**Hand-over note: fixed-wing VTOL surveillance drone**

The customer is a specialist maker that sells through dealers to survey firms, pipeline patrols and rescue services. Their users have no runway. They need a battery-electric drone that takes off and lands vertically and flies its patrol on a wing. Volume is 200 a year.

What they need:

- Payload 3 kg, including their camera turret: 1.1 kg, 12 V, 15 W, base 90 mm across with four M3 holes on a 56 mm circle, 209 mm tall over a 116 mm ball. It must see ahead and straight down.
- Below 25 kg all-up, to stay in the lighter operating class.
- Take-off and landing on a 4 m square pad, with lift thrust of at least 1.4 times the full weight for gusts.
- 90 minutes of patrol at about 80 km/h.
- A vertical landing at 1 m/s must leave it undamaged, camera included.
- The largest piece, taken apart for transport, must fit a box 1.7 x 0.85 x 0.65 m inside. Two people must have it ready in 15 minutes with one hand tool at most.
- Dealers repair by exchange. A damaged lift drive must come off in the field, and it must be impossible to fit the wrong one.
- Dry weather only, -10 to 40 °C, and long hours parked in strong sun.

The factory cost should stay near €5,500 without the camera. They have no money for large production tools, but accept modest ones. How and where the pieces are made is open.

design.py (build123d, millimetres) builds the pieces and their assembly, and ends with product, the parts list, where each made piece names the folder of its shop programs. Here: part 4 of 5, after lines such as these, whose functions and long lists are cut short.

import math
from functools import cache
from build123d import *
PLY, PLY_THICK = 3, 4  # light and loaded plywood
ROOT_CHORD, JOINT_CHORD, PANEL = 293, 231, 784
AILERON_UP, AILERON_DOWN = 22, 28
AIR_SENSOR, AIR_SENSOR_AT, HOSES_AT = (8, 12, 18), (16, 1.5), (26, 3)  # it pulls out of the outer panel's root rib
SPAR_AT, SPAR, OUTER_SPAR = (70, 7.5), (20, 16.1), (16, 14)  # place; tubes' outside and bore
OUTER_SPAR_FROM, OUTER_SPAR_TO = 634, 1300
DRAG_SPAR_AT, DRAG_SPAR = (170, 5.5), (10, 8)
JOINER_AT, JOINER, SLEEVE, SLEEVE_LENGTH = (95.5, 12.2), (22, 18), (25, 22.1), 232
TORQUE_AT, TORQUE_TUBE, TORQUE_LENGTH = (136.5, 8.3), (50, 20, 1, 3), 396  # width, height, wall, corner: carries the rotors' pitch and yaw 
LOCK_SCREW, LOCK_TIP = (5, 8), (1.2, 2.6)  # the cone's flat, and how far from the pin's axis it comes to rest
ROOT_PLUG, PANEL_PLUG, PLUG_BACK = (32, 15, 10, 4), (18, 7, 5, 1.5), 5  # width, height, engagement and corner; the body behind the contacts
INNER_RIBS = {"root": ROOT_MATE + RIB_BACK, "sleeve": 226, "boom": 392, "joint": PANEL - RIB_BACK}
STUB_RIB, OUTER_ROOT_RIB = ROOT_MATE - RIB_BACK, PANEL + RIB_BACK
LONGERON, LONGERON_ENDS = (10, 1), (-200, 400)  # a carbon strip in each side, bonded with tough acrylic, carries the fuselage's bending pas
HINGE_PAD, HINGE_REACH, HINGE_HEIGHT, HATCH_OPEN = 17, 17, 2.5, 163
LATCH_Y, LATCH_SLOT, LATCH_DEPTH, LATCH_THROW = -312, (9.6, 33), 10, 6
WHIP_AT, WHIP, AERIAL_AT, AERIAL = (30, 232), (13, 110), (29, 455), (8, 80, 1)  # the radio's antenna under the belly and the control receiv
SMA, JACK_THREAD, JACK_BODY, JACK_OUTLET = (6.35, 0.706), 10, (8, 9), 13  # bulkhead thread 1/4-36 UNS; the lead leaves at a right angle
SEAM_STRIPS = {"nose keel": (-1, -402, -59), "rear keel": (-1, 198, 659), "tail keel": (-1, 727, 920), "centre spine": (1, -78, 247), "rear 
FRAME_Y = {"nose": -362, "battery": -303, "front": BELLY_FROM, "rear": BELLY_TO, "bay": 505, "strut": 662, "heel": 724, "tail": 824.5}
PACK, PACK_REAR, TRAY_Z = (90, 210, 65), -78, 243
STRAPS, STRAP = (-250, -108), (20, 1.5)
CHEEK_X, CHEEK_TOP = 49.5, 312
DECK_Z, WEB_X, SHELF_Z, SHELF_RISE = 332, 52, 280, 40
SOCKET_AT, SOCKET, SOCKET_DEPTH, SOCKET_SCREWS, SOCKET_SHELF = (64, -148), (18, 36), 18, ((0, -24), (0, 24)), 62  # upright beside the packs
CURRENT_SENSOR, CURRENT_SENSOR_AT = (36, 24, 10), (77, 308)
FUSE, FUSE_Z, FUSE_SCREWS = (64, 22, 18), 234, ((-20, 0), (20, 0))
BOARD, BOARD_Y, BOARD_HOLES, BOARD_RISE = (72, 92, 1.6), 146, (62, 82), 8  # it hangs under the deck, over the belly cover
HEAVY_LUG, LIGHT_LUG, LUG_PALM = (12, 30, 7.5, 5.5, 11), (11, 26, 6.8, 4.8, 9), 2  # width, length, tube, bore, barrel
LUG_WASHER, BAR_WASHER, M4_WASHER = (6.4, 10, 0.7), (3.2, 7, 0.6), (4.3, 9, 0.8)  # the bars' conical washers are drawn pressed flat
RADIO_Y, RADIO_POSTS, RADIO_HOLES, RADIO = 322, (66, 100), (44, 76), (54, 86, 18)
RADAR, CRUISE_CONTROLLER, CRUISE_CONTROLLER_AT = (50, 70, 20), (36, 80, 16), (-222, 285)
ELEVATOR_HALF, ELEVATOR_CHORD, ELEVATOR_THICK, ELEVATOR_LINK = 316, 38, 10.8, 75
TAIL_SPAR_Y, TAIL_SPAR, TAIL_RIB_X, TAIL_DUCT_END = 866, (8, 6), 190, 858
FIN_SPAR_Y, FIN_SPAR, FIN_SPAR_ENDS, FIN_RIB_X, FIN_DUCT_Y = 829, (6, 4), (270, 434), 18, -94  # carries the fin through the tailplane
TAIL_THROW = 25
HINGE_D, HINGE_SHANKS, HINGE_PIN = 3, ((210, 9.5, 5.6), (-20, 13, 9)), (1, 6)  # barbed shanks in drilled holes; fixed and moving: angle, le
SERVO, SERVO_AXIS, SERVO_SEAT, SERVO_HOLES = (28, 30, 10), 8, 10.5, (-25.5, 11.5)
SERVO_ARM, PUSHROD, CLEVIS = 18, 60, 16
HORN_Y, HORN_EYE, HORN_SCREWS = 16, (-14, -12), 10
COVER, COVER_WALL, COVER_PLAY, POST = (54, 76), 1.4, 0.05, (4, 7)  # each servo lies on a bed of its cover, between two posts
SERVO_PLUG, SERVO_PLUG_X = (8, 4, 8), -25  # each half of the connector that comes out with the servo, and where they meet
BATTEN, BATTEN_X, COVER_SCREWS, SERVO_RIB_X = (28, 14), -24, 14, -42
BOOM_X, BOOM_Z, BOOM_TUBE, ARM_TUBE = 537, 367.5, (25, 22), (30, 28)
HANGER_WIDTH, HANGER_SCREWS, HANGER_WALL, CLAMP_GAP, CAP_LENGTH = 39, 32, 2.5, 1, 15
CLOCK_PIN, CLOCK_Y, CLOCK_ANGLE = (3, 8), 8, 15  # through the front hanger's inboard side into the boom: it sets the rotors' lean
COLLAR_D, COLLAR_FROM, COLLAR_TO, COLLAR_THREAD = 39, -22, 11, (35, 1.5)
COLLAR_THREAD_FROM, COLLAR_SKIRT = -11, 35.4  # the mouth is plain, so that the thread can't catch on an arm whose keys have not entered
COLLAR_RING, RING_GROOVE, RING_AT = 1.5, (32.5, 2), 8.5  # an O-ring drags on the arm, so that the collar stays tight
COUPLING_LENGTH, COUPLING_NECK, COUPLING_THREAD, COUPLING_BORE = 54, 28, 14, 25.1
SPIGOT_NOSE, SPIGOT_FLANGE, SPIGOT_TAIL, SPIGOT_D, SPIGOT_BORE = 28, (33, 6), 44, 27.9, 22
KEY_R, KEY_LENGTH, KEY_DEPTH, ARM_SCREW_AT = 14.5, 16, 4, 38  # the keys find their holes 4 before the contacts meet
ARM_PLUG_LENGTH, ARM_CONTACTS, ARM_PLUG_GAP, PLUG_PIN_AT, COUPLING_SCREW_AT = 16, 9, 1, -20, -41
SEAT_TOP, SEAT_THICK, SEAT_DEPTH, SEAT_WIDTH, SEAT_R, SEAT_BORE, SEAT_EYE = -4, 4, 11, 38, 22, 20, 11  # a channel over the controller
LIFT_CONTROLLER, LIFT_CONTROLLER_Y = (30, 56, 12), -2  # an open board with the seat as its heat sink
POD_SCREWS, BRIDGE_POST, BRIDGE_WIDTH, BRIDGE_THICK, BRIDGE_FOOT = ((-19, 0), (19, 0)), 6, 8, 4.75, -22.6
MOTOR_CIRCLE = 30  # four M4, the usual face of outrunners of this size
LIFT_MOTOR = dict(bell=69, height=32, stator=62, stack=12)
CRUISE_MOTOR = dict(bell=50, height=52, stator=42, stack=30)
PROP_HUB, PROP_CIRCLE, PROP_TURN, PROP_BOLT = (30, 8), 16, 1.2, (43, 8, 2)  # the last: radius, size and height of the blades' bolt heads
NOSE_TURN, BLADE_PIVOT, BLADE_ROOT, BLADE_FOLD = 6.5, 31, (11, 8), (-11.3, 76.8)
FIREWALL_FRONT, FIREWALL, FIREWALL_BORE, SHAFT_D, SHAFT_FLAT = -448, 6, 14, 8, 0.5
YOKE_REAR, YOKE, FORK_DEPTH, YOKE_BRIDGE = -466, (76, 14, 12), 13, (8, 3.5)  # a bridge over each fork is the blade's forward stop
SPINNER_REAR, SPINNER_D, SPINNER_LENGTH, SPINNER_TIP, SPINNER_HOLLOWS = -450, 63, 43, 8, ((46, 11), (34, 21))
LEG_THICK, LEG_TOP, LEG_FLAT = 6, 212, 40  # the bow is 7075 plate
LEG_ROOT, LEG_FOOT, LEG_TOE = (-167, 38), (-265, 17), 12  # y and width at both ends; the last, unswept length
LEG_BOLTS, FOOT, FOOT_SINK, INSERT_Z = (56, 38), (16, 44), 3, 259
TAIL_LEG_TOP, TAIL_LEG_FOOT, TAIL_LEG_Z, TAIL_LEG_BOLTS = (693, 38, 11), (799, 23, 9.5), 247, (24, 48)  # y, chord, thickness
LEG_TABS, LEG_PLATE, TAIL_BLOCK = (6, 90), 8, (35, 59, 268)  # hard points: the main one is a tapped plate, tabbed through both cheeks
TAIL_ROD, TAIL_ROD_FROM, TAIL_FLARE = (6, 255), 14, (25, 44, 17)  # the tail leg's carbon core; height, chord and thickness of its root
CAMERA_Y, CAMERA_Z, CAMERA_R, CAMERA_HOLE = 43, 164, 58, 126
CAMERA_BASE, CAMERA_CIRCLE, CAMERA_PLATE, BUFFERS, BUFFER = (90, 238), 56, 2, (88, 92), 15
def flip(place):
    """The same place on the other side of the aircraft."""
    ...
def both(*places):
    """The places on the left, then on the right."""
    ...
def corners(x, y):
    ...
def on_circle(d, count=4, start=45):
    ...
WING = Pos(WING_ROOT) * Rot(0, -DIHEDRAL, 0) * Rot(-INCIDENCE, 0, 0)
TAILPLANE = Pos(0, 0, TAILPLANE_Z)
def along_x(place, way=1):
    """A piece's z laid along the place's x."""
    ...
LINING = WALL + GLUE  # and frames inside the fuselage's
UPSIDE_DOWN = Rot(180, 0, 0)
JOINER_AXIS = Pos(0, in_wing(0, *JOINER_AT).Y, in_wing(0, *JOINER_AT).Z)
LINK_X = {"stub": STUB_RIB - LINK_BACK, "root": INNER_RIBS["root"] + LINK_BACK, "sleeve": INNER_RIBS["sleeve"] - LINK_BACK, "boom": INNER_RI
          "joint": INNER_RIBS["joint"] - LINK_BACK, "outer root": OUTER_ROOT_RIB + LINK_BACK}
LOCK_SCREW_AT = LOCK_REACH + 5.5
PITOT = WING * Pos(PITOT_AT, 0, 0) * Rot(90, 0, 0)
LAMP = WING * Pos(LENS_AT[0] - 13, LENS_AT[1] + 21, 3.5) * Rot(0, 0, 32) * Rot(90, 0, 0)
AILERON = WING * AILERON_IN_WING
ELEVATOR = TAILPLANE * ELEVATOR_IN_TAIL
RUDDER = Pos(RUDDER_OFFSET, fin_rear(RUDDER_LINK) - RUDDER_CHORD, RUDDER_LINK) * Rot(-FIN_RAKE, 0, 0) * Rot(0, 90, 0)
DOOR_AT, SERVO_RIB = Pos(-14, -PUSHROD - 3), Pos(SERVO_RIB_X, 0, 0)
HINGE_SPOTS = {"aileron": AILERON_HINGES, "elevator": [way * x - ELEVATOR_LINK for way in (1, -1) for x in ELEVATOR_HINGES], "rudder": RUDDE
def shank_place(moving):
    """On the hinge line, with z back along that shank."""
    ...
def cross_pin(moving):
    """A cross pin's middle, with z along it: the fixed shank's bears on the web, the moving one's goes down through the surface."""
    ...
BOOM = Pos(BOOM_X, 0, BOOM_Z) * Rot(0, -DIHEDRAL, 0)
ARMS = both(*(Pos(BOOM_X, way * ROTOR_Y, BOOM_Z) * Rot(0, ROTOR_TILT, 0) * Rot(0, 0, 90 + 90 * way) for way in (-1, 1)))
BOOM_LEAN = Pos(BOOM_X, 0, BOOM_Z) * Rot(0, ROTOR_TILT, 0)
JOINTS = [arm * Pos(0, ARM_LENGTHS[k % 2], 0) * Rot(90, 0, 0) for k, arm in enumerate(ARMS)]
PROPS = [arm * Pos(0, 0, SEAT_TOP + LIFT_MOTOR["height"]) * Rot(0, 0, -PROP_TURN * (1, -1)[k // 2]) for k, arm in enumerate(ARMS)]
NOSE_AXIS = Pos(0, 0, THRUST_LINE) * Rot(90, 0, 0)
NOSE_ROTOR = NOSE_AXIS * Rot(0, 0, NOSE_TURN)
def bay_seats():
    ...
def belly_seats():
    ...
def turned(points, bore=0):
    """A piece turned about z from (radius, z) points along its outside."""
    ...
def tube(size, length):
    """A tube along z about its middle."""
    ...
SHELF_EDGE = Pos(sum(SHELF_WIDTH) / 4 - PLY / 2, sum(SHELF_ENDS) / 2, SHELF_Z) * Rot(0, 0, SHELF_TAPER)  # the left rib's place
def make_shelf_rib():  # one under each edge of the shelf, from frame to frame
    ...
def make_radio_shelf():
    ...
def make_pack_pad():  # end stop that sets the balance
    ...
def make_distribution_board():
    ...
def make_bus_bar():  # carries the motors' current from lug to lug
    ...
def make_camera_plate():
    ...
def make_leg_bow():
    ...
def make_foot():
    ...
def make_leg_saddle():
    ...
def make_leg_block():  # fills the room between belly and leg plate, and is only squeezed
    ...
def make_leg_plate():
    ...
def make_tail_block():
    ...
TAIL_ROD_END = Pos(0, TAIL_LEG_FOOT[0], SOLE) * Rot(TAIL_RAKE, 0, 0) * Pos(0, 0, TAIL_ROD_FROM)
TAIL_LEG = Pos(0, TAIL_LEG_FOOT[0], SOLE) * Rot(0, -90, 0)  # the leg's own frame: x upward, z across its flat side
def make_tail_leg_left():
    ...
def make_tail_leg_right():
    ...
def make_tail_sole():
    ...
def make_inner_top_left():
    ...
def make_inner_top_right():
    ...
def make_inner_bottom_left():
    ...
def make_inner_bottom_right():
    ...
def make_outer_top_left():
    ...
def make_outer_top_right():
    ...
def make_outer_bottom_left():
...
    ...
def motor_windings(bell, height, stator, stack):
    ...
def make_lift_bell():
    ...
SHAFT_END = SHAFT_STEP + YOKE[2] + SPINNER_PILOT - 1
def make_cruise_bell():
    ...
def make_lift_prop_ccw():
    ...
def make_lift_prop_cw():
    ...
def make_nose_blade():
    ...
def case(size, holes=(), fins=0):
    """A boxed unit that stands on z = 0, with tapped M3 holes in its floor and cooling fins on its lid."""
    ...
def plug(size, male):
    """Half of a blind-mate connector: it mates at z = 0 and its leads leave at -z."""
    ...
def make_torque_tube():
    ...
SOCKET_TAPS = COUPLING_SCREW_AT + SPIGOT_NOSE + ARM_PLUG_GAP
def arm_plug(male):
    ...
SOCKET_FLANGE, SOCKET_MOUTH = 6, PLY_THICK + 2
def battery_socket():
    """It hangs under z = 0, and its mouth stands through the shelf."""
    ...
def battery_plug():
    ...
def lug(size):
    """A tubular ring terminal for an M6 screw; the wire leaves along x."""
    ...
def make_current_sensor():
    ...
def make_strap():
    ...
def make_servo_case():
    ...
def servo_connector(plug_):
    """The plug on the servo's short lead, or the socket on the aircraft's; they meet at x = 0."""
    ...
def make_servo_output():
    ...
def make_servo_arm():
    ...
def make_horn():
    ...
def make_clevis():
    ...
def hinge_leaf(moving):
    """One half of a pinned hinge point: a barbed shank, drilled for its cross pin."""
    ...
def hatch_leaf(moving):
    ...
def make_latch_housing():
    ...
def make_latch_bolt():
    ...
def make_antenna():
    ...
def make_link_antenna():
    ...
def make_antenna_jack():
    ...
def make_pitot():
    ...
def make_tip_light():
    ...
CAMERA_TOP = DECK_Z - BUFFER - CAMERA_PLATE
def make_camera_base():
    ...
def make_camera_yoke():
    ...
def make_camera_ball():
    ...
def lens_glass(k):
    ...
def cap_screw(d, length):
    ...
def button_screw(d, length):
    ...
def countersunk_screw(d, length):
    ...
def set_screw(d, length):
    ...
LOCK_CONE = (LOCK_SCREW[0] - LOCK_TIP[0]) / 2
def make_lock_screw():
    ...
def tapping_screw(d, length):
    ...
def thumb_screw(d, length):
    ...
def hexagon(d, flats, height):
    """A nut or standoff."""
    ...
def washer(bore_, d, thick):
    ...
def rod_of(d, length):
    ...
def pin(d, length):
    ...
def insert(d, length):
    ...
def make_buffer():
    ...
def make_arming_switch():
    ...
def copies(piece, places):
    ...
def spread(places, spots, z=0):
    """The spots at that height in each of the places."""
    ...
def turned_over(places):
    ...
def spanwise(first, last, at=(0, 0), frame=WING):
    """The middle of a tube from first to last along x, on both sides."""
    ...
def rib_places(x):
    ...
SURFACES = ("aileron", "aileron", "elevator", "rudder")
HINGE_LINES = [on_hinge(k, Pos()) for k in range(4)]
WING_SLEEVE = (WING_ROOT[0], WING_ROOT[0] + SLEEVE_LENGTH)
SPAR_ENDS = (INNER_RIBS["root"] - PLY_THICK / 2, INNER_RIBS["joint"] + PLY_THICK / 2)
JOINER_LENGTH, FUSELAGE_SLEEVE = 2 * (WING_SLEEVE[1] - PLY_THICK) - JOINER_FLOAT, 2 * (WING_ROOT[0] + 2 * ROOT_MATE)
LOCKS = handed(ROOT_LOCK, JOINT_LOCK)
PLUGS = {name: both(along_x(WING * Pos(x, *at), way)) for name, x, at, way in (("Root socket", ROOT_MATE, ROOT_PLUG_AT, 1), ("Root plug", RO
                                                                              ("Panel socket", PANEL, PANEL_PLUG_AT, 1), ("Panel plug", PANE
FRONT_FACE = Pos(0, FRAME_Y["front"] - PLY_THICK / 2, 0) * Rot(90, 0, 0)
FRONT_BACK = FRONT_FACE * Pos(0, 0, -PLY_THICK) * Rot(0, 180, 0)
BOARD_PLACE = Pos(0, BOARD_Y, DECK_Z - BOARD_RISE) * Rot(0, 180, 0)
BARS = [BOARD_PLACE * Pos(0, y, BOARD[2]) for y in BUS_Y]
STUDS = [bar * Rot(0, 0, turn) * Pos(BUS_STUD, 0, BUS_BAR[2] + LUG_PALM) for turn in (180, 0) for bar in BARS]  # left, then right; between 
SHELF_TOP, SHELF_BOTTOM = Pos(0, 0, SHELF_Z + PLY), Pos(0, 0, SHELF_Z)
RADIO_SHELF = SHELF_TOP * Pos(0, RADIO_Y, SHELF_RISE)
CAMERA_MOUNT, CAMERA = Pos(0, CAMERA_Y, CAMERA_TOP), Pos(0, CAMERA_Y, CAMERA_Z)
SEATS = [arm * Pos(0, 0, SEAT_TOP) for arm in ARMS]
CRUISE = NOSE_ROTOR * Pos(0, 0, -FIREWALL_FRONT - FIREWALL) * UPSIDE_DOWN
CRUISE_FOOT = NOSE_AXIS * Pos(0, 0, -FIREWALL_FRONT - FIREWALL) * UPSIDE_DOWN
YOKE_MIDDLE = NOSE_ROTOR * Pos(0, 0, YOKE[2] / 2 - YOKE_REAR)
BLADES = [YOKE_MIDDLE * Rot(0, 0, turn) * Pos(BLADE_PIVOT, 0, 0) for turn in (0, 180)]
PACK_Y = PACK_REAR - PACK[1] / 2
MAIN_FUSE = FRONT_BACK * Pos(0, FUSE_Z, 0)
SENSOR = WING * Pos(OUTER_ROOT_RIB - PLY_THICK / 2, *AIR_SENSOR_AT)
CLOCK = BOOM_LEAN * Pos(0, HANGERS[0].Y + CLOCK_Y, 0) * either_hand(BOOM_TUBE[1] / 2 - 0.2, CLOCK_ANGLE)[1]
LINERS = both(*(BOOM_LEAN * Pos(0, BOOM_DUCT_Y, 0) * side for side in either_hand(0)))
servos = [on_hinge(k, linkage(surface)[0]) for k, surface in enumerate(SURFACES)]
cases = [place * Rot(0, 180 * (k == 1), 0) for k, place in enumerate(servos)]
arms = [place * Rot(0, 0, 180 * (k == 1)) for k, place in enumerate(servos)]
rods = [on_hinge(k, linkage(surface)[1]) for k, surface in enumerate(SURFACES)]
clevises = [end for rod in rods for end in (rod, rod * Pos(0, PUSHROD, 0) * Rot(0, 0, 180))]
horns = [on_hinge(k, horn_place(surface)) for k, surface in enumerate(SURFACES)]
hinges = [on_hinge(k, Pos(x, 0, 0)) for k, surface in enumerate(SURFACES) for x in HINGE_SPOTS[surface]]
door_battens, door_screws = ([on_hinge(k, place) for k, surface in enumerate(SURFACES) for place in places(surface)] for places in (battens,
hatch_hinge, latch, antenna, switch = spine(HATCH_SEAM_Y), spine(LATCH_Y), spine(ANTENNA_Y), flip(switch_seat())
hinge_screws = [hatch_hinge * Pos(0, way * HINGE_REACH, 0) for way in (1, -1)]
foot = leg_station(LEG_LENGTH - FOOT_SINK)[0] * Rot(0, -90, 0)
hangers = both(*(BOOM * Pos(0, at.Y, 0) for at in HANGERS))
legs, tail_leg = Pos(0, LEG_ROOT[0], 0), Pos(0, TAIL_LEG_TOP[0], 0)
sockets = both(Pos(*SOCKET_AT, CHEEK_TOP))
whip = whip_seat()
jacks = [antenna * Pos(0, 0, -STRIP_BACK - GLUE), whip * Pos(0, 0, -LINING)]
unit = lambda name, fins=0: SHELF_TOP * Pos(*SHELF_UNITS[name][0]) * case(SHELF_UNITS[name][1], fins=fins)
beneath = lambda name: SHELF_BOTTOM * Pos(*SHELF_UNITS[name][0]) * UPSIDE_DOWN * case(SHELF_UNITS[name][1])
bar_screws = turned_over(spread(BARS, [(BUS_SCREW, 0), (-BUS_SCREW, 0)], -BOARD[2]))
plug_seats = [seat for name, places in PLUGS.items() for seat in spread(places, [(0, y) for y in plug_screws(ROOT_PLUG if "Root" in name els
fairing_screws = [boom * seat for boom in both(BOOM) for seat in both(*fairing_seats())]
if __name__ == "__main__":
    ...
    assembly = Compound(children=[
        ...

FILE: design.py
        *copies(make_shelf_rib(), both(SHELF_EDGE)),  # Shelf rib
        RADIO_SHELF * make_radio_shelf(),  # Radio shelf-1
        Pos(0, FRONT_FACE.position.Y, TRAY_Z + PLY + PACK[2]) * make_pack_pad(),  # Pack pad-1
        *copies(make_stub_rib(), rib_places(STUB_RIB)),  # Stub rib
        *copies(make_stub_link(), rib_places(LINK_X["stub"])),  # Stub link
        along_x(JOINER_AXIS) * tube(SLEEVE, FUSELAGE_SLEEVE),  # Fuselage sleeve-1
        along_x(JOINER_AXIS) * tube(JOINER, JOINER_LENGTH),  # Joiner-1

        hatch_hinge * hatch_leaf(False),  # Hatch hinge foot-1
        hatch_hinge * hatch_leaf(True),  # Hatch hinge leaf-1
        *copies(button_screw(3, 8), spread(hinge_screws, [(0, 0)], HINGE_HEIGHT - 1)),  # Hinge screw
        hinge_screws[0] * Pos(0, 0, -LINING - 0.3) * insert(3, 6),  # Sill insert-1
        hinge_screws[1] * Pos(0, 0, -LINING - 0.05) * UPSIDE_DOWN * hexagon(3, 5.5, 2.4),  # Hinge nut-1
        latch * make_latch_housing(),  # Latch housing-1
        latch * make_latch_bolt(),  # Latch bolt-1
        *copies(button_screw(2.5, 6), both(*bay_seats())),  # Hatch screw
        *copies(insert(2.5, 5), spread(both(*bay_seats()), [(0, 0)], -LINING - 0.2)),  # Bay insert
        *copies(thumb_screw(3, 8), spread(both(*belly_seats()), [(0, 0)], 0.06)),  # Thumb screw
        *copies(insert(3, 6), spread(both(*belly_seats()), [(0, 0)], -LINING - 0.2)),  # Rail insert
        antenna * make_antenna(),  # Antenna-1
        whip * make_link_antenna(),  # Link antenna-1
        *copies(make_antenna_jack(), jacks),  # Antenna jack
        *copies(hexagon(SMA[0], 8, 1.6), [antenna, whip]),  # Antenna nut

        *copies(case(PACK), [Pos(0, PACK_Y, TRAY_Z + PLY + k * PACK[2]) for k in (0, 1)]),  # Battery pack
        *copies(make_strap(), [Pos(0, y, TRAY_Z) for y in STRAPS]),  # Battery strap
        *copies(battery_socket(), sockets),  # Battery socket
        *copies(button_screw(3, 8), spread(sockets, SOCKET_SCREWS, PLY_THICK)),  # Socket screw
        *copies(battery_plug(), sockets),  # Battery plug
        MAIN_FUSE * case(FUSE, FUSE_SCREWS),  # Main fuse-1
        *copies(button_screw(3, 8), turned_over(spread([MAIN_FUSE], FUSE_SCREWS, -PLY_THICK))),  # Fuse screw
        FRONT_BACK * Pos(-CURRENT_SENSOR_AT[0], CURRENT_SENSOR_AT[1], 0) * make_current_sensor(),  # Current sensor-1
        switch * make_arming_switch(),  # Arming switch-1
        switch * hexagon(7, 10, 2),  # Switch nut-1
        BOARD_PLACE * make_distribution_board(),  # Distribution board-1
        *copies(make_bus_bar(), BARS),  # Bus bar
        *copies(washer(*BAR_WASHER), bar_screws),  # Bar washer
        *copies(button_screw(3, 8), spread(bar_screws, [(0, 0)], BAR_WASHER[2])),  # Bar screw
        *copies(lug(LIGHT_LUG), turned_over(STUDS) + STUDS[2:]),  # Branch lug
        *copies(lug(HEAVY_LUG), STUDS[:2]),  # Battery lug
        *copies(washer(*LUG_WASHER), spread(STUDS, [(0, 0)], LUG_PALM)),  # Lug washer
        *copies(button_screw(6, 12), spread(STUDS, [(0, 0)], LUG_PALM + LUG_WASHER[2])),  # Lug screw
        *copies(hexagon(3, 5.5, BOARD_RISE), spread([BOARD_PLACE], corners(*BOARD_HOLES), -BOARD_RISE)),  # Board standoff
        *copies(button_screw(3, 6), spread([BOARD_PLACE], corners(*BOARD_HOLES), BOARD[2]) + turned_over(spread([BOARD_PLACE], corners(*BOARD_HOLES), -BOARD_RISE - PLY))),  # Board screw
        *copies(hexagon(3, 5.5, SHELF_RISE), spread([RADIO_SHELF], corners(*RADIO_POSTS), -SHELF_RISE)),  # Shelf standoff
        *copies(button_screw(3, 8), spread([RADIO_SHELF], corners(*RADIO_POSTS), PLY) + turned_over(spread([RADIO_SHELF], corners(*RADIO_POSTS), -SHELF_RISE - PLY) + spread([RADIO_SHELF], corners(*RADIO_HOLES)))),  # Shelf screw
        RADIO_SHELF * Pos(0, 0, PLY) * case(RADIO, corners(*RADIO_HOLES), 11),  # Radio-1
        unit("Servo regulator", 5),  # Servo regulator-1
        unit("Power module"),  # Power module-1
        beneath("Power module"),  # Power module-2
        beneath("Servo regulator"),  # Payload regulator-1
        unit("Autopilot"),  # Autopilot-1
        unit("Satellite receiver"),  # Satellite receiver-1
        unit("Control receiver"),  # Control receiver-1
        SHELF_TOP * Pos(*AERIAL_AT, AERIAL[2] / 2) * Box(*AERIAL),  # Control aerial-1
        Pos(0, RADIO_Y, SHELF_Z) * UPSIDE_DOWN * case(RADAR),  # Landing radar-1
        along_x(Pos(-CHEEK_X - PLY / 2, *CRUISE_CONTROLLER_AT), -1) * case(CRUISE_CONTROLLER, fins=7),  # Cruise controller-1

        CAMERA_MOUNT * make_camera_plate(),  # Camera plate-1
        *copies(make_buffer(), spread([CAMERA_MOUNT], corners(*BUFFERS), CAMERA_PLATE)),  # Camera damper
        *copies(button_screw(4, 8), spread([CAMERA_MOUNT], corners(*BUFFERS), CAMERA_PLATE + BUFFER + PLY)),  # Deck screw
        *copies(button_screw(4, 6), turned_over(spread([CAMERA_MOUNT], corners(*BUFFERS)))),  # Damper screw
        *copies(cap_screw(3, 8), spread([CAMERA_MOUNT], on_circle(CAMERA_CIRCLE, start=0), CAMERA_PLATE)),  # Camera screw
        Pos(0, CAMERA_Y, 0) * make_camera_base(),  # Camera base-1
        CAMERA * make_camera_yoke(),  # Camera yoke-1
        CAMERA * make_camera_ball(),  # Camera ball-1
        CAMERA * lens_glass(0),  # Zoom window-1
        CAMERA * lens_glass(1),  # Thermal window-1

        Pos() * make_leg_bow(),  # Leg bow-1
        *copies(make_foot(), both(foot)),  # Foot
        Pos() * make_leg_saddle(),  # Leg saddle-1
        Pos() * make_leg_block(),  # Leg block-1
        Pos(0, LEG_ROOT[0], TRAY_Z - LEG_PLATE) * make_leg_plate(),  # Leg plate-1
        *copies(washer(*M4_WASHER), turned_over(spread([legs], corners(*LEG_BOLTS), LEG_TOP - LEG_THICK))),  # Leg washer
        *copies(cap_screw(4, 35), turned_over(spread([legs], corners(*LEG_BOLTS), LEG_TOP - LEG_THICK - M4_WASHER[2]))),  # Leg screw
        TAIL_LEG * make_tail_leg_left(),  # Tail leg left-1
        TAIL_LEG * make_tail_leg_right(),  # Tail leg right-1
        TAIL_ROD_END * rod_of(*TAIL_ROD),  # Tail rod-1
        Pos(0, TAIL_LEG_FOOT[0], 0) * make_tail_sole(),  # Tail sole-1
        Pos() * make_tail_block(),  # Tail block-1
        *copies(insert(3, 6), turned_over(spread([tail_leg], corners(*TAIL_LEG_BOLTS), INSERT_Z))),  # Tail insert
        *copies(cap_screw(3, 16), turned_over(spread([tail_leg], corners(*TAIL_LEG_BOLTS), TAIL_LEG_Z))),  # Tail leg screw

        NOSE_AXIS * Pos(0, 0, -FIREWALL_FRONT) * make_firewall(),  # Firewall-1
        CRUISE_FOOT * motor_base(**CRUISE_MOTOR),  # Cruise stator-1
        CRUISE_FOOT * motor_windings(**CRUISE_MOTOR),  # Cruise windings-1
        CRUISE * make_cruise_bell(),  # Cruise rotor-1
        *copies(washer(*M4_WASHER), spread([NOSE_AXIS], on_circle(MOTOR_CIRCLE), -FIREWALL_FRONT)),  # Firewall washer
        *copies(cap_screw(4, 12), spread([NOSE_AXIS], on_circle(MOTOR_CIRCLE), M4_WASHER[2] - FIREWALL_FRONT)),  # Firewall screw
        NOSE_ROTOR * Pos(0, 0, -YOKE_REAR) * make_prop_yoke(),  # Prop yoke-1
        YOKE_MIDDLE * Rot(-90, 0, 0) * Pos(0, 0, SHAFT_D / 2 - SHAFT_FLAT + 3) * set_screw(3, 3),  # Set screw-1
        *copies(make_nose_blade(), BLADES),  # Nose blade
        *copies(cap_screw(3, 20), [blade * Rot(-90, 0, 0) * Pos(0, 0, YOKE[1] / 2) for blade in BLADES]),  # Blade screw
        *copies(hexagon(3, 5.5, 4), [blade * Rot(90, 0, 0) * Pos(0, 0, YOKE[1] / 2) for blade in BLADES]),  # Blade nut
        NOSE_ROTOR * Pos(0, 0, -SPINNER_REAR) * make_spinner(),  # Spinner-1
        NOSE_ROTOR * Pos(0, 0, SPINNER_LENGTH - SPINNER_HEAD - SPINNER_REAR) * cap_screw(3, 12),  # Spinner screw-1

        WING * make_inner_top_left(),  # Inner top left-1
        WING * make_inner_bottom_left(),  # Inner bottom left-1
        flip(WING) * make_inner_top_right(),  # Inner top right-1
        flip(WING) * make_inner_bottom_right(),  # Inner bottom right-1
        *copies(make_root_rib(), rib_places(INNER_RIBS["root"])),  # Root rib
        *copies(make_sleeve_rib(), rib_places(INNER_RIBS["sleeve"])),  # Sleeve rib
        *copies(make_root_link(), rib_places(LINK_X["root"])),  # Root link
        *copies(make_sleeve_link(), rib_places(LINK_X["sleeve"])),  # Sleeve link
        *copies(make_boom_link(), rib_places(LINK_X["boom"])),  # Boom link
        *copies(make_joint_link(), rib_places(LINK_X["joint"])),  # Joint link
        *copies(make_boom_rib(), rib_places(INNER_RIBS["boom"])),  # Boom rib

        *copies(make_joint_rib(), rib_places(INNER_RIBS["joint"])),  # Joint rib
        WING * make_root_core_left(),  # Root core left-1
        flip(WING) * make_root_core_right(),  # Root core right-1
        WING * make_boom_core_left(),  # Boom core left-1
        flip(WING) * make_boom_core_right(),  # Boom core right-1
        WING * make_joint_core_left(),  # Joint core left-1
        flip(WING) * make_joint_core_right(),  # Joint core right-1
        *copies(tube(SPAR, SPAR_ENDS[1] - SPAR_ENDS[0]), spanwise(*SPAR_ENDS, SPAR_AT)),  # Main spar
        *copies(tube(DRAG_SPAR, SPAR_ENDS[1] - SPAR_ENDS[0]), spanwise(*SPAR_ENDS, DRAG_SPAR_AT)),  # Drag spar
        *copies(make_torque_tube(), both(WING * Pos(TORQUE_LENGTH / 2, *TORQUE_AT))),  # Torque tube
        *copies(tube(SLEEVE, SLEEVE_LENGTH), spanwise(*WING_SLEEVE, frame=JOINER_AXIS)),  # Wing sleeve
        *copies(make_sleeve_stop(), spanwise(WING_SLEEVE[1] - PLY_THICK, WING_SLEEVE[1], frame=JOINER_AXIS)),  # Sleeve stop
        *copies(make_lock_block(), LOCKS),  # Lock block
        *copies(make_wing_pin(), map(along_x, LOCKS)),  # Wing pin
        *copies(make_lock_screw(), turned_over(spread(LOCKS, [(LOCK_SCREW_AT, 0)], -LOCK_TIP[1] - LOCK_SCREW[1]))),  # Lock screw
        *copies(plug(ROOT_PLUG, False), PLUGS["Root socket"]),  # Root socket
        *copies(plug(ROOT_PLUG, True), PLUGS["Root plug"]),  # Root plug
        *copies(plug(PANEL_PLUG, False), PLUGS["Panel socket"]),  # Panel socket
        *copies(plug(PANEL_PLUG, True), PLUGS["Panel plug"]),  # Panel plug
        *copies(cap_screw(2, 4), plug_seats),  # Plug screw

        WING * make_outer_top_left(),  # Outer top left-1
        WING * make_outer_bottom_left(),  # Outer bottom left-1
        flip(WING) * make_outer_top_right(),  # Outer top right-1
        flip(WING) * make_outer_bottom_right(),  # Outer bottom right-1
        *copies(make_outer_root_rib(), rib_places(OUTER_ROOT_RIB)),  # Outer root rib
        *copies(make_outer_root_link(), rib_places(LINK_X["outer root"])),  # Outer root link
        *copies(make_aileron_rib(), both(AILERON * SERVO_RIB)),  # Aileron rib
        WING * make_aileron_core_left(),  # Aileron core left-1
        flip(WING) * make_aileron_core_right(),  # Aileron core right-1
        WING * make_tip_core_left(),  # Tip core left-1
        flip(WING) * make_tip_core_right(),  # Tip core right-1
        *copies(tube(OUTER_SPAR, OUTER_SPAR_TO - OUTER_SPAR_FROM), spanwise(OUTER_SPAR_FROM, OUTER_SPAR_TO, SPAR_AT)),  # Outer spar
        AILERON * make_aileron_web_left(),  # Aileron web left-1
        flip(AILERON) * make_aileron_web_right(),  # Aileron web right-1
        AILERON * make_aileron_left(),  # Aileron left-1
        flip(AILERON) * make_aileron_right(),  # Aileron right-1
        AILERON * make_aileron_cover_left(),  # Aileron cover left-1
        flip(AILERON) * make_aileron_cover_right(),  # Aileron cover right-1
        WING * make_tip_lens_left(),  # Tip lens left-1
        flip(WING) * make_tip_lens_right(),  # Tip lens right-1
        LAMP * make_tip_light(),  # Red light-1
        flip(LAMP) * make_tip_light(),  # Green light-1
        PITOT * make_pitot_fairing(),  # Pitot fairing-1
        PITOT * make_pitot_socket(),  # Pitot socket-1
        PITOT * make_pitot(),  # Pitot-1
        along_x(SENSOR) * case(AIR_SENSOR),  # Airspeed sensor-1

        TAILPLANE * make_tailplane_top(),  # Tailplane top-1
        TAILPLANE * make_tailplane_bottom(),  # Tailplane bottom-1
        along_x(TAILPLANE * Pos(0, TAIL_SPAR_Y, 0)) * tube(TAIL_SPAR, 2 * TAIL_RIB_X + PLY),  # Tail spar-1
        *copies(make_tailplane_rib(), both(TAILPLANE * Pos(TAIL_RIB_X, 0, 0))),  # Tailplane rib
        *copies(make_tail_core(), [TAILPLANE, TAILPLANE * Rot(0, 180, 0)]),  # Tail core
        *copies(make_tail_tip_core(), [TAILPLANE, TAILPLANE * Rot(0, 180, 0)]),  # Tail tip core
        TAILPLANE * make_tail_centre_core(),  # Tail centre core-1
        ELEVATOR * SERVO_RIB * make_elevator_rib(),  # Elevator rib-1
        ELEVATOR * Pos(-ELEVATOR_LINK, 0, 0) * make_elevator_web(),  # Elevator web-1
        ELEVATOR * make_elevator(),  # Elevator-1
        ELEVATOR * make_elevator_cover(),  # Elevator cover-1
        RUDDER * Pos(FIN_RIB_X, 0, 0) * make_rudder_rib(),  # Rudder rib-1
        Pos(0, FIN_SPAR_Y, sum(FIN_SPAR_ENDS) / 2) * tube(FIN_SPAR, FIN_SPAR_ENDS[1] - FIN_SPAR_ENDS[0]),  # Fin spar-1
        Rot(0, -90, 0) * make_fin_core(),  # Fin core-1
        RUDDER * make_fin_post(),  # Fin post-1
        RUDDER * make_rudder(),  # Rudder-1
        RUDDER * make_rudder_cover(),  # Rudder cover-1

        *copies(make_batten(), door_battens),  # Batten
        *copies(insert(2.5, PLY_THICK), spread(door_battens, [(way * COVER_SCREWS / 2, 0) for way in (1, -1)])),  # Cover insert
        *copies(button_screw(2.5, 6), door_screws),  # Cover screw
        *copies(make_servo_case(), cases),  # Servo
        *copies(make_servo_output(), arms),  # Servo output
        *copies(servo_connector(True), spread(cases, [(SERVO_PLUG_X, SERVO_LEAD)])),  # Servo plug
        *copies(servo_connector(False), spread(cases, [(SERVO_PLUG_X, SERVO_LEAD)])),  # Servo socket
        *copies(make_servo_arm(), arms),  # Servo arm
        *copies(cap_screw(2, 8), [along_x(place * Pos(2 - SERVO_SEAT, y, 0)) for place in cases for y in SERVO_HOLES]),  # Servo screw
        *copies(hexagon(2, 4, 1.6), [along_x(place * Pos(-SERVO_SEAT - POST[0], y, 0), -1) for place in cases for y in SERVO_HOLES]),  # Servo nut
        *copies(turned([(1, -40), (1, 0)]), [rod * Pos(0, PUSHROD / 2 - 20, 0) * Rot(90, 0, 0) for rod in rods]),  # Pushrod
        *copies(make_clevis(), clevises),  # Clevis
        *copies(hexagon(2, 4, 1.6), [place * Pos(0, CLEVIS, 0) * Rot(-90, 0, 0) for place in clevises]),  # Clevis nut
        *copies(pin(2, 6), [along_x(place * Pos(-3, 0, 0)) for place in clevises]),  # Clevis pin
        *copies(make_horn(), horns),  # Horn
        *copies(tapping_screw(2.2, 6.5), turned_over(spread(horns, [(way * HORN_SCREWS / 2, 0) for way in (1, -1)], -1.5))),  # Horn screw
        *copies(hinge_leaf(False), hinges),  # Fixed leaf
        *copies(hinge_leaf(True), hinges),  # Moving leaf
        *copies(pin(*HINGE_PIN), [place * cross_pin(moving) * Pos(0, 0, -HINGE_PIN[1] / 2) for moving in (False, True) for place in hinges]),  # Hinge pin

        *copies(make_front_hanger(), hangers[::2]),  # Front hanger
        *copies(make_rear_hanger(), hangers[1::2]),  # Rear hanger
        *copies(make_boom_cap(), hangers),  # Boom cap
        *copies(cap_screw(3, 16), turned_over(spread(hangers, [(way * HANGER_SCREWS / 2, 0) for way in (1, -1)], -CAP_EARS))),  # Cap screw
        *copies(make_boom_tube(), both(BOOM_LEAN)),  # Boom tube
        *copies(pin(*CLOCK_PIN), both(CLOCK)),  # Clock pin
        *copies(make_duct_liner(), LINERS),  # Duct liner
        *copies(make_boom_fairing_left(), both(BOOM)),  # Boom fairing left
        *copies(make_boom_fairing_right(), both(BOOM)),  # Boom fairing right
        *copies(button_screw(2.5, 8), fairing_screws),  # Fairing screw
        *copies(make_boom_blend(), both(BOOM)),  # Boom blend
        *copies(make_boom_coupling(), JOINTS),  # Boom coupling
        *copies(button_screw(3, 6), [joint * side for joint in JOINTS for side in across(COUPLING_NECK / 2, COUPLING_SCREW_AT)]),  # Coupling screw
        *copies(arm_plug(False), spread(JOINTS, [(0, 0)], -SPIGOT_NOSE - ARM_PLUG_GAP)),  # Arm socket
        *copies(arm_plug(True), [joint * Pos(0, 0, -SPIGOT_NOSE) * Rot(0, 180, 0) for joint in JOINTS]),  # Arm plug
        *copies(pin(2, 4), [joint * PLUG_PIN[0] * Pos(0, 0, 0.1 - PLUG_PIN[2]) for joint in JOINTS]),  # Plug pin
        *copies(make_arm_spigot(), JOINTS),  # Arm spigot
        *copies(pin(2, KEY_LENGTH), [joint * KEY_SPOTS[n] * Pos(0, 0, KEY_DEPTH - KEY_LENGTH) for k, joint in enumerate(JOINTS, 1) for n in (0, k)]),  # Arm key
        *copies(pin(2, KEY_LENGTH - KEY_DEPTH), [joint * KEY_SPOTS[n] * Pos(0, 0, -KEY_HOLE) for k, joint in enumerate(JOINTS, 1) for n in range(1, 5) if n != k]),  # Blanking pin
        *copies(make_arm_collar(), JOINTS),  # Arm collar
        *copies(make_collar_ring(), spread(JOINTS, [(0, 0)], RING_AT)),  # Collar ring
        *copies(make_front_arm(), JOINTS[::2]),  # Front arm
        *copies(make_rear_arm(), JOINTS[1::2]),  # Rear arm
        *copies(button_screw(3, 4), [joint * arm_screw(ARM_TUBE[0] / 2) for joint in JOINTS]),  # Arm screw
        *copies(make_motor_seat(), ARMS),  # Motor seat
        *copies(button_screw(3, 5), [arm * side for arm in ARMS for side in seat_taps(ARM_TUBE[0] / 2)]),  # Seat screw
        *copies(make_front_pod_top(), ARMS[::2]),  # Front pod top
        *copies(make_front_pod_bottom(), ARMS[::2]),  # Front pod bottom
        *copies(make_rear_pod_top(), ARMS[1::2]),  # Rear pod top
        *copies(make_rear_pod_bottom(), ARMS[1::2]),  # Rear pod bottom
        *copies(make_front_pod_rim(), ARMS[::2]),  # Front pod rim
        *copies(make_rear_pod_rim(), ARMS[1::2]),  # Rear pod rim
        *copies(make_pod_bridge(), ARMS),  # Pod bridge
        *copies(button_screw(3, 14), turned_over(spread(ARMS, POD_SCREWS, BRIDGE_FOOT))),  # Pod screw
        *copies(motor_base(**LIFT_MOTOR), SEATS),  # Lift stator
        *copies(motor_windings(**LIFT_MOTOR), SEATS),  # Lift windings
        *copies(make_lift_bell(), spread(PROPS, [(0, 0)], -LIFT_MOTOR["height"])),  # Lift rotor
        *copies(countersunk_screw(4, 8), turned_over(spread(SEATS, on_circle(MOTOR_CIRCLE), -SEAT_THICK))),  # Motor screw
        *copies(case(LIFT_CONTROLLER), turned_over(spread(SEATS, [(0, LIFT_CONTROLLER_Y)], -SEAT_THICK))),  # Lift controller
        *copies(make_lift_prop_ccw(), PROPS[::3]),  # Propeller CCW
        *copies(make_lift_prop_cw(), PROPS[1:3]),  # Propeller CW
        *copies(make_prop_washer(), spread(PROPS, [(0, 0)], PROP_HUB[1])),  # Prop washer
        *copies(cap_screw(3, 14), spread(PROPS, on_circle(PROP_CIRCLE), PROP_HUB[1] + 2)),  # Prop screw
    ])

    # ------------------------------------------------------------ pieces

    def made(material, finish, *names, **words):
        return {name: {"folder": name.lower().replace(" ", "_"), "material": material, "finish": finish, **words} for name in names}

    def sided(*names):
        return [f"{name} {side}" for name in names for side in ("left", "right")]

    def bought(what, finish, grams, material="ABS", **words):
        return {"bought": what, "finish": finish, "grams": grams, "material": material, **words}

    def standard(size, *names):
        return {name: {"bought": size} for name in names}

    def thread(male, d, pitch, first, last, spots=((0, 0),)):
        return [{"male": male, "d": d, "pitch": pitch, "from": [x, y, first], "to": [x, y, last]} for x, y in spots]

    def carbon(size, length):
        grams = round(math.pi / 4 * (size[0] ** 2 - size[1] ** 2) * length * 1.55e-3)
        return bought(f"carbon fibre tube {size[0]} x {size[1]}, {length:.0f} long", "black", grams, "carbon fibre")

    def bonded_insert(d, pitch, length, grams):
        return bought(f"knurled brass insert for bonding M{d} x {length}", "brass", grams, "brass", threads=thread(False, d, pitch, 0, -length))

    ALUMINIUM, WHITE, BLACK, MATT = "aluminium 6061-T6", "white paint", "black plastic", "black"
    LIFT, CRUISER = "brushless outrunner motor 6212, 190 rpm/V, 44 V, 55 A peak", "brushless outrunner motor 4230, 160 rpm/V, 44 V, 42 A peak"
    THIN_SERVO, TURRET = "digital wing servo 10 mm, steel gears, 6 V, 1 N m", "stabilised camera turret, 30x zoom and thermal, pan and tilt motors, 12 V 15 W"
    POINT_HINGE, HATCH_HINGE, LATCH = "pinned hinge point 3 x 22, barbed, nylon", "strap hinge 17 x 51, nylon", "sprung slide latch 15 x 34"
    foot_holes = thread(False, 4, 0.7, 0, MOTOR_FOOT, on_circle(MOTOR_CIRCLE))
    pieces = {
        **made("ASA", WHITE, *sided("Fuselage", "Inner top", "Inner bottom", "Outer top", "Outer bottom"), "Tailplane top", "Tailplane bottom", "Battery hatch",
               "Avionics hatch", "Belly cover", "Front pod top", "Front pod bottom", "Rear pod top", "Rear pod bottom", "Rudder", "Leg saddle",
               *sided("Aileron cover"), "Elevator cover", "Rudder cover"),
        **made("ASA", "white plastic", *(name.capitalize() for name in SEAM_STRIPS)),
        **made("foam", "white foam", *sided(*(f"{name} core" for name in ("Root", "Boom", "Joint", "Aileron", "Tip"))), "Tail core", "Tail tip core", "Tail centre core", "Fin core"),
        **made("resin", WHITE, *sided("Root fillet", "Boom fairing"), "Boom blend", "Pitot fairing"),
        **made("resin", "clear", *sided("Tip lens")),
        **made("ASA", "light grey plastic", "Leg block", "Tail block", "Pod bridge", "Front pod rim", "Rear pod rim"),
        **made("resin", "light grey plastic", "Hatch sill", "Bay sill", *sided("Belly rail"), "Duct liner"),
        **made("resin", BLACK, "Grille"),
        **made("ASA", BLACK, *sided("Tail leg")),
        **made("plywood", "plywood", *(f"{name.capitalize()} frame" for name in FRAME_Y), "Battery tray", "Tray cheek", "Pack gate", "Socket shelf", "Deck", "Wing web", "Avionics shelf", "Shelf rib", "Radio shelf",
               *(f"{name} rib" for name in ("Stub", "Root", "Sleeve", "Boom", "Joint", "Outer root", "Aileron", "Elevator", "Rudder", "Tailplane")),
               *sided("Aileron web"), "Elevator web", "Fin post", "Sleeve stop", "Batten"),
        **made("spruce", WHITE, *sided("Aileron"), "Elevator"),
        **made("phenolic laminate", "#6b4226 plastic", "Firewall"),
        **made(ALUMINIUM, "aluminium", "Camera plate", "Front hanger", "Rear hanger", "Boom cap", "Arm spigot", "Motor seat", "Spinner"),
        **made(ALUMINIUM, MATT, "Prop washer", "Pitot socket"),
        **made("aluminium 7075-T6", MATT, "Prop yoke", "Leg bow"),
        **made("aluminium 7075-T6", "aluminium", *(f"{name.capitalize()} link" for name in LINK_X), "Lock block", "Leg plate"),
        **made("copper", "tin", "Bus bar"),
        **made(ALUMINIUM, "aluminium", "Boom coupling", threads=thread(True, *COLLAR_THREAD, -COUPLING_THREAD, 0)),
        **made(ALUMINIUM, MATT, "Arm collar", threads=thread(False, *COLLAR_THREAD, COLLAR_THREAD_FROM, 0)),
        **made(ALUMINIUM, "aluminium", "Boom tube"),
        **made(ALUMINIUM, WHITE, "Front arm", "Rear arm"),
        **made("stainless steel 303", "stainless steel", "Wing pin"),
        **made("rubber EPDM", "black rubber", "Foot", "Tail sole"),
        **made("foam", "dark grey foam", "Pack pad"),
        **made("FR4", "green", "Distribution board"),
        "Main spar": carbon(SPAR, PANEL), "Drag spar": carbon(DRAG_SPAR, PANEL), "Outer spar": carbon(OUTER_SPAR, OUTER_SPAR_TO - OUTER_SPAR_FROM),
        "Wing sleeve": carbon(SLEEVE, SLEEVE_LENGTH), "Fuselage sleeve": carbon(SLEEVE, FUSELAGE_SLEEVE),
        "Joiner": carbon(JOINER, JOINER_LENGTH), "Tail spar": carbon(TAIL_SPAR, 2 * TAIL_RIB_X + PLY),
        "Fin spar": carbon(FIN_SPAR, FIN_SPAR_ENDS[1] - FIN_SPAR_ENDS[0]),
        "Torque tube": bought("carbon fibre rectangular tube {} x {} x {}, braided at 45 degrees, {} long".format(*TORQUE_TUBE[:3], TORQUE_LENGTH), "black", 81, "carbon fibre"),
        **{f"Longeron {side}": bought("carbon fibre strip {} x {}, {} long, for the {} side".format(*LONGERON, LONGERON_ENDS[1] - LONGERON_ENDS[0], side), "black", 9.3, "carbon fibre") for side in ("left", "right")},
        "Tail rod": bought(f"carbon fibre rod {TAIL_ROD[0]}, {TAIL_ROD[1]} long", "black", 11, "carbon fibre"),
        "Lift stator": bought(LIFT, MATT, 45, "aluminium", threads=foot_holes),
        "Lift windings": bought(LIFT, "#3a2418 paint", 150, "copper"),
        "Lift rotor": bought(LIFT, MATT, 95, "aluminium", threads=thread(False, 3, 0.5, LIFT_MOTOR["height"], LIFT_MOTOR["height"] - 5, on_circle(PROP_CIRCLE))),
        "Cruise stator": bought(CRUISER, MATT, 45, "aluminium", threads=foot_holes),
        "Cruise windings": bought(CRUISER, "copper", 185, "copper"),
        "Cruise rotor": bought(CRUISER, MATT, 140, "steel", threads=thread(False, 3, 0.5, -SHAFT_END, 9 - SHAFT_END)),
        "Lift controller": bought("brushless speed controller, open board on a heat spreader, 12 cells, 60 A", MATT, 38, "aluminium"),
        "Cruise controller": bought("brushless speed controller, 12 cells, 80 A, with an adjustable current limit", MATT, 105, "aluminium"),
        "Propeller CCW": bought("carbon propeller 20 x 6 in, anticlockwise, blades bolted in its hub", BLACK, 42, "carbon fibre"),
        "Propeller CW": bought("carbon propeller 20 x 6 in, clockwise, blades bolted in its hub", BLACK, 42, "carbon fibre"),
        "Nose blade": bought("carbon folding propeller blade 19.5 x 15 in, 8 mm root", BLACK, 20, "carbon fibre"),
        "Servo": bought(THIN_SERVO, MATT, 26, "aluminium"),
        "Servo output": bought(THIN_SERVO, "steel", 1, "steel"),
        "Servo plug": bought("servo plug, 3 pins, keyed and latching", BLACK, 0.3, "PA6"), "Servo socket": bought("servo socket, 3 pins, keyed and latching", BLACK, 0.3, "PA6"),
        "Servo arm": bought("servo arm 18 mm, 25-tooth spline, with its screw", BLACK, 1, "PA6-GF30"),
        "Clevis": bought("clevis M2", "steel", 1.5, "steel", threads=[{"male": False, "d": 2, "pitch": 0.4, "from": [0, CLEVIS, 0], "to": [0, CLEVIS - 7, 0]}]),
        "Horn": bought("control horn 12 mm", "white plastic", 1, "PA6-GF30"),
        "Fixed leaf": bought(POINT_HINGE, "white plastic", 0.3, "PA6"), "Moving leaf": bought(POINT_HINGE, "white plastic", 0.3, "PA6"),
        "Hatch hinge foot": bought(HATCH_HINGE, BLACK, 1, "PA6"), "Hatch hinge leaf": bought(HATCH_HINGE, BLACK, 1, "PA6"),
        "Latch housing": bought(LATCH, BLACK, 4, "PA6"), "Latch bolt": bought(LATCH, BLACK, 4, "steel"),
        "Battery pack": bought("lithium polymer pack, 6 cells, 22.2 V 25 Ah, with protection board, thermistor and pull tab", "#2b2f36 plastic", 2560, "lithium polymer"),  # the protection is asked of the supplier
        "Battery strap": bought("hook-and-loop strap 20 x 600", "black fabric", 14, "webbing", flexible=True),
        "Battery socket": bought("anti-spark panel socket, two 10 mm contacts, 180 A, 300 A for 30 s", BLACK, 32, "PA6", threads=thread(False, 3, 0.5, 0, -SOCKET_FLANGE, SOCKET_SCREWS)),
        "Battery plug": bought("anti-spark plug, two 10 mm contacts, 180 A, 300 A for 30 s", BLACK, 34, "PA6"),
        "Battery lug": bought("bare ring terminal 16 mm2, M6", "tin", 4.9, "copper, tinned"), "Branch lug": bought("bare ring terminal 10 mm2, M6", "tin", 3.6, "copper, tinned"),
        "Current sensor": bought("Hall current sensor 300 A, 11 mm window, 5 V", "#2050a0 plastic", 15),
        "Main fuse": bought("bolt-down fuse 175 A, 58 V, in a covered holder", BLACK, 24, "PA6", threads=thread(False, 3, 0.5, 0, 6, FUSE_SCREWS)),
        "Root socket": bought("blind-mate socket, two 7 mm contacts of 120 A and 10 signals of 3 A, front-release crimp contacts, insert floating 0.5 mm", BLACK, 14, "PA6"),
        "Root plug": bought("blind-mate plug, two 7 mm contacts of 120 A and 10 signals of 3 A, front-release crimp contacts", BLACK, 16, "PA6"),
        "Panel socket": bought("blind-mate socket, 8 signals of 3 A, front-release crimp contacts, insert floating 0.5 mm", BLACK, 3, "PA6"),
        "Panel plug": bought("blind-mate plug, 8 signals of 3 A, front-release crimp contacts", BLACK, 3, "PA6"),
        "Arm socket": bought("round socket 22 mm, 2 x 60 A and signal, floating contacts", "yellow plastic", 9, "PA6",
                             threads=[{"male": False, "d": 3, "pitch": 0.5, "from": [way * (SPIGOT_BORE / 2 - 0.05), 0, SOCKET_TAPS], "to": [way * (SPIGOT_BORE / 2 - 4), 0, SOCKET_TAPS]} for way in (1, -1)]),
        "Arm plug": bought("round plug 22 mm, 2 x 60 A and signal", "yellow plastic", 9, "PA6"),
        "Arming switch": bought("momentary push switch M7, 30 V 1 A", "red plastic", 4, threads=thread(True, 7, 0.75, -LINING, 3)),
        "Switch nut": bought("panel nut M7 x 0.75", "nickel", 0.7, "brass", threads=thread(False, 7, 0.75, 0, 2)),
        "Autopilot": bought("flight controller board in its case, with triple inertial unit, barometer and two latching power inputs, 5 V", "#d9631e plastic", 75),
        "Radio": bought("data and video radio, 12 V 8 W", MATT, 110, "aluminium", threads=thread(False, 3, 0.5, 0, 6, corners(*RADIO_HOLES))),
        "Servo regulator": bought("step-down regulator, 60 V to 6 V 10 A", MATT, 35, "aluminium"),
        "Power module": bought("power module, 60 V to 5 V 3 A", BLACK, 20), "Payload regulator": bought("step-down regulator, 60 V to 12 V 3 A", BLACK, 20),
        "Satellite receiver": bought("satellite receiver with compass, 5 V", BLACK, 28), "Control receiver": bought("radio control receiver, 5 V", BLACK, 12),
        "Landing radar": bought("radar altimeter 24 GHz, 5 V", "white plastic", 80), "Airspeed sensor": bought("differential pressure sensor, 5 V", BLACK, 4),
        "Antenna": bought("helical satellite antenna 28 x 60, SMA plug", BLACK, 22, threads=thread(False, *SMA, 2, JACK_THREAD - 0.5)),
        "Link antenna": bought("dipole antenna 2.4 GHz, 13 x 110, SMA plug", BLACK, 12, threads=thread(False, *SMA, 2, JACK_THREAD - 0.5)),
        "Antenna jack": bought("SMA bulkhead jack, right-angle, on its coaxial lead", "brass", 5, "brass", threads=thread(True, *SMA, 0, JACK_THREAD)),
        "Control aerial": bought("flexible dipole antenna 900 MHz, 8 x 80, self-adhesive", BLACK, 1.5),
        "Antenna nut": bought("SMA bulkhead nut 1/4-36, 8 across flats", "brass", 0.3, "brass", threads=thread(False, *SMA, 0, 1.6)),
        "Pitot": bought("pitot-static tube 5 x 59", MATT, 3, "aluminium"),
        "Red light": bought("navigation light, red LED, 6 V 1 W", "#e02030 plastic", 2), "Green light": bought("navigation light, green LED, 6 V 1 W", "#20a040 plastic", 2),
        "Camera base": bought(TURRET, "light grey paint", 280, "aluminium", threads=thread(False, 3, 0.5, CAMERA_TOP, CAMERA_TOP - 8, on_circle(CAMERA_CIRCLE, start=0))),
        "Camera yoke": bought(TURRET, "light grey paint", 300, "aluminium"), "Camera ball": bought(TURRET, "light grey paint", 505, "aluminium"),
        "Zoom window": bought(TURRET, "#101828 plastic", 8, "glass"), "Thermal window": bought(TURRET, "#302038 plastic", 4, "glass"),
        "Camera damper": bought("gimbal damper 15 x 15, two M4 holes", "black rubber", 7, "silicone", threads=thread(False, 4, 0.7, 0, 5.5) + thread(False, 4, 0.7, BUFFER, BUFFER - 5.5)),
        "Thumb screw": bought("knurled thumb screw M3 x 8, with collar, head 12 x 7.5", "blackened steel", 3.6, "stainless steel 303", threads=thread(True, 3, 0.5, 0, -8)),
        **{name: bought(f"{metal} pillar M3 x {length}, tapped through", metal, grams, metal, threads=thread(False, 3, 0.5, 0, length))
           for name, metal, length, grams in (("Board standoff", "brass", BOARD_RISE, 1.4), ("Shelf standoff", "aluminium", SHELF_RISE, 2.3))},
        "Lock screw": bought("cone-point set screw ISO 4027 M5 x 8, with nylon patch", "blackened steel", 0.8, "steel", threads=thread(True, LOCK_SCREW[0], 0.8, 0, LOCK_CONE - LOCK_SCREW[1])),
        "Bar washer": bought("conical spring washer DIN 6796 M3, 3.2 x 7 x 0.6, tinned", "tin", 0.15, "spring steel"),
        "Hatch screw": {"bought": "ISO7380 M2.5x6", "finish": "stainless steel"},
        "Arm screw": {"bought": "ISO7380 M3x4", "finish": "stainless steel"}, **standard("ISO7380 M3x5", "Seat screw"), **standard("ISO7380 M3x6", "Board screw", "Coupling screw"),
        **standard("ISO7380 M3x8", "Hinge screw", "Shelf screw", "Fuse screw", "Socket screw", "Bar screw"), **standard("ISO7380 M6x12", "Lug screw"),
        **standard("ISO7380 M2.5x6", "Cover screw"), **standard("ISO7380 M2.5x8", "Fairing screw"), **standard("ISO7380 M3x14", "Pod screw"), **standard("ISO7380 M4x8", "Deck screw"), **standard("ISO4762 M3x12", "Spinner screw"),
        **standard("ISO7380 M4x6", "Damper screw"), **standard("ISO10642 M4x8", "Motor screw"), **standard("ISO4026 M3x3", "Set screw"),
        **standard("ISO4762 M2x8", "Servo screw"), **standard("ISO4762 M2x4", "Plug screw"), **standard("ISO4762 M3x8", "Camera screw"),

        **standard("ISO4762 M3x14", "Prop screw"), **standard("ISO4762 M3x16", "Tail leg screw", "Cap screw"), **standard("ISO4762 M3x20", "Blade screw"),
        **standard("ISO4762 M4x12", "Firewall screw"), **standard("ISO4762 M4x35", "Leg screw"), **standard("TAPPING 2.2x6.5", "Horn screw"),
        **standard("ISO4032 M2", "Servo nut", "Clevis nut"), **standard("ISO4032 M3", "Hinge nut"), **standard("ISO10511 M3", "Blade nut"), **standard("ORING 30x1.5", "Collar ring"),
        "Rail insert": bonded_insert(3, 0.5, 6, 0.3), "Sill insert": bonded_insert(3, 0.5, 6, 0.3), "Bay insert": bonded_insert(2.5, 0.45, 5, 0.2),
        "Cover insert": bonded_insert(2.5, 0.45, PLY_THICK, 0.15),
        **standard("INSERT M3x6", "Tail insert"), **standard("ISO7089 M4", "Leg washer", "Firewall washer"), "Lug washer": bought("serrated safety washer M6, 6.4 x 10 x 0.7", "steel", 0.3, "spring steel"),
        **standard("ROD M2x40", "Pushrod"), **standard("ISO2338 2x6", "Clevis pin"), **standard("ISO2338 2x16", "Arm key"), **standard("ISO2338 2x12", "Blanking pin"),
        **standard("ISO2338 2x4", "Plug pin"), **standard("ISO2338 3x8", "Clock pin"), **standard("ISO2338 1x6", "Hinge pin"),
    }

    # ------------------------------------------------------------ bodies, joints and drives

    def each(name, count, k=1):
        """The k-th set of so many copies."""
        return [f"{name}-{n + 1}" for n in range((k - 1) * count, k * count)]

    def firsts(*names):
        return [f"{name}-1" for name in names]

    def point(place, *at):
        return [round(v, 3) for v in (place * Pos(*at) if at else place).position]

    def way(place, *toward):
        return [round(v, 5) for v in (Location((0, 0, 0), place.orientation) * Pos(*toward)).position]

    def hinge(name, on, moves, place, axis, **words):
        return {"name": name, "type": "hinge", "on": on, "moves": moves, "at": point(place), "axis": way(place, *axis), **words}

    X, Y, Z = (1, 0, 0), (0, 1, 0), (0, 0, 1)
    ROTORS = ("front left rotor", "rear left rotor", "front right rotor", "rear right rotor")
    PROPELLERS = ("Propeller CCW-1", "Propeller CW-1", "Propeller CW-2", "Propeller CCW-2")
    CONTROLS = {"left aileron": "Aileron left-1", "right aileron": "Aileron right-1", "elevator": "Elevator-1", "rudder": "Rudder-1"}
    WEBS = firsts("Aileron web left", "Aileron web right", "Elevator web", "Fin post")
    COVERS = firsts("Aileron cover left", "Aileron cover right", "Elevator cover", "Rudder cover")
    counts = [len(HINGE_SPOTS[surface]) for surface in SURFACES]
    leaves = [range(sum(counts[:k]) + 1, sum(counts[:k + 1]) + 1) for k in range(4)]

    bodies = {"airframe": firsts("Fuselage left"),
              "cruise propeller": [*firsts("Cruise rotor", "Prop yoke", "Set screw", "Spinner", "Spinner screw"), *each("Blade screw", 2), *each("Blade nut", 2)],
              "camera yoke": firsts("Camera yoke"), "camera ball": firsts("Camera ball", "Zoom window", "Thermal window"),
              "hatch": [*firsts("Battery hatch", "Hatch hinge leaf", "Latch housing"), "Hinge screw-2", "Hinge nut-1"], "latch": firsts("Latch bolt")}
    joints = [hinge("cruise propeller", "airframe", "cruise propeller", YOKE_MIDDLE, Z),
              hinge("camera pan", "airframe", "camera yoke", CAMERA, Z, range=[-170, 170]),
              hinge("camera tilt", "camera yoke", "camera ball", CAMERA, X, range=[-15, 100]),
              hinge("hatch", "airframe", "hatch", hatch_hinge * Pos(0, 0, HINGE_HEIGHT), (-1, 0, 0), range=[0, HATCH_OPEN], after={"latch": LATCH_THROW}, holds_by="hand"),
              {"name": "latch", "type": "slide", "on": "hatch", "moves": "latch", "at": point(latch), "axis": way(latch, *Y), "range": [0, LATCH_THROW], "holds_by": firsts("Latch bolt", "Latch housing")}]
    drives = [{"joint": "cruise propeller", "by": firsts("Cruise stator", "Cruise rotor"), "rated": 1.7, "peak": 2.5, "speed": 37200},
              {"joint": "camera pan", "by": firsts("Camera base", "Camera yoke"), "rated": 0.15, "peak": 0.3, "speed": 120},
              {"joint": "camera tilt", "by": firsts("Camera yoke", "Camera ball"), "rated": 0.15, "peak": 0.3, "speed": 120}]
    loops, stops = [], []
    for k, side in ((1, "left"), (2, "right")):  # spin throws the blades out; at rest the air folds them back along the nose
        name = f"{side} blade"
        bodies[name] = [f"Nose blade-{k}"]
        joints.append(hinge(name, "cruise propeller", name, BLADES[k - 1], Y, range=list(BLADE_FOLD), holds_by="load"))
        stops += [{"joint": name, "at": at, "between": [f"Nose blade-{k}", other]} for at, other in zip(BLADE_FOLD, firsts("Prop yoke", f"Fuselage {side}"))]
    # The rotors' outward lean yaws the aircraft by 63 mm x thrust, against 25 mm from their drag: the mixer takes its yaw signs from the lean, and the yaw loop is slower than their spin-up
    for k, name in enumerate(ROTORS, 1):
        bodies[name] = [f"Lift rotor-{k}", PROPELLERS[k - 1], f"Prop washer-{k}", *each("Prop screw", 4, k)]
        joints.append(hinge(name, "airframe", name, PROPS[k - 1], (0, 0, 1 if "CCW" in PROPELLERS[k - 1] else -1)))
        drives.append({"joint": name, "by": [f"Lift stator-{k}", f"Lift rotor-{k}"], "rated": 1.9, "peak": 2.75, "speed": 44400})
    for k, (name, surface) in enumerate(CONTROLS.items(), 1):  # a positive angle lifts the trailing edge, or swings it to the left
        bodies[name] = [surface, f"Horn-{k}", *each("Horn screw", 2, k), *(copy for n in leaves[k - 1] for copy in (f"Moving leaf-{n}", f"Hinge pin-{len(hinges) + n}"))]
        bodies[f"{name} servo"] = [f"Servo output-{k}", f"Servo arm-{k}"]
        bodies[f"{name} rod"] = [f"Pushrod-{k}", *each("Clevis", 2, k), *each("Clevis nut", 2, k), *each("Clevis pin", 2, k)]
        joints += [hinge(name, "airframe", name, HINGE_LINES[k - 1], X, range=[-AILERON_DOWN, AILERON_UP] if k < 3 else [-TAIL_THROW, TAIL_THROW]),
                   hinge(f"{name} servo", "airframe", f"{name} servo", servos[k - 1], X),
                   hinge(f"{name} rod", f"{name} servo", f"{name} rod", rods[k - 1], X)]
        loops.append({"between": [f"{name} rod", name], "at": point(clevises[2 * k - 1]), "axis": way(rods[k - 1], *X)})
        drives.append({"joint": name, "by": [f"Servo-{k}", f"Servo output-{k}"], "rated": 0.45, "peak": 0.9, "speed": 380})

    # ------------------------------------------------------------ joins and order of assembly

    # Screws in metal threads have a locking patch or threadlocker, the lock screws and thumb screws a reusable nylon one; none is listed as a join
    # Cables are laid and soldered as the pieces go in, before each skin closes; they have no steps of their own
    joins = []

    def bond(bases, others, how="glue"):
        joins.extend([other, base, how] for base in bases for other in others)

    def put(names, toward=None, travel=0, place=Pos()):
        names = [names] if isinstance(names, str) else names
        return {"put": names, "from": way(place, *toward), "travel": travel} if toward else {"put": names}

    def along(names, place, *moves):
        return {"put": [names] if isinstance(names, str) else names, "path": [way(place, *move) for move in moves]}

    def group(name, *steps):
        return {"group": name, "steps": list(steps)}

    LEFT, RIGHT, AFT, AHEAD, UP, DOWN = X, (-1, 0, 0), Y, (0, -1, 0), Z, (0, 0, -1)
    HALVES = firsts("Fuselage left", "Fuselage right")

    def screwed_plug(name, k):
        """Half of a wing's connector, from the open side of its rib."""
        place = PLUGS[name][k - 1]
        return put(f"{name}-{k}", UP, 30, place), put(each("Plug screw", 2, 2 * list(PLUGS).index(name) + k), UP, 15, place)

    def lined(k, skin, inward):
        """A skin with the two battens that take a servo cover's screws."""
        bond([skin], each("Batten", 2, k))
        steps = [put(skin)]
        for n in (2 * k - 1, 2 * k):
            bond([f"Batten-{n}"], each("Cover insert", 2, n))
            steps += [group(f"batten {n}", put(f"Batten-{n}"), put(each("Cover insert", 2, n), UP, 10, door_battens[n - 1])), put(f"@batten {n}", inward, 30)]
        return steps

    def hinged_web(k):
        """The web ahead of a control surface, with its hinges glued in and pinned behind it."""
        bond([WEBS[k - 1]], [f"Fixed leaf-{n}" for n in leaves[k - 1]])
        joins.extend([f"Hinge pin-{n}", f"Fixed leaf-{n}", "glue"] for n in leaves[k - 1])
        return group(f"web {k}", put(WEBS[k - 1]), *(put([f"Fixed leaf-{n}", f"Moving leaf-{n}"], UP, 15, hinges[n - 1] * shank_place(False)) for n in leaves[k - 1]),
                     put([f"Hinge pin-{n}" for n in leaves[k - 1]], LEFT, 8, HINGE_LINES[k - 1]))
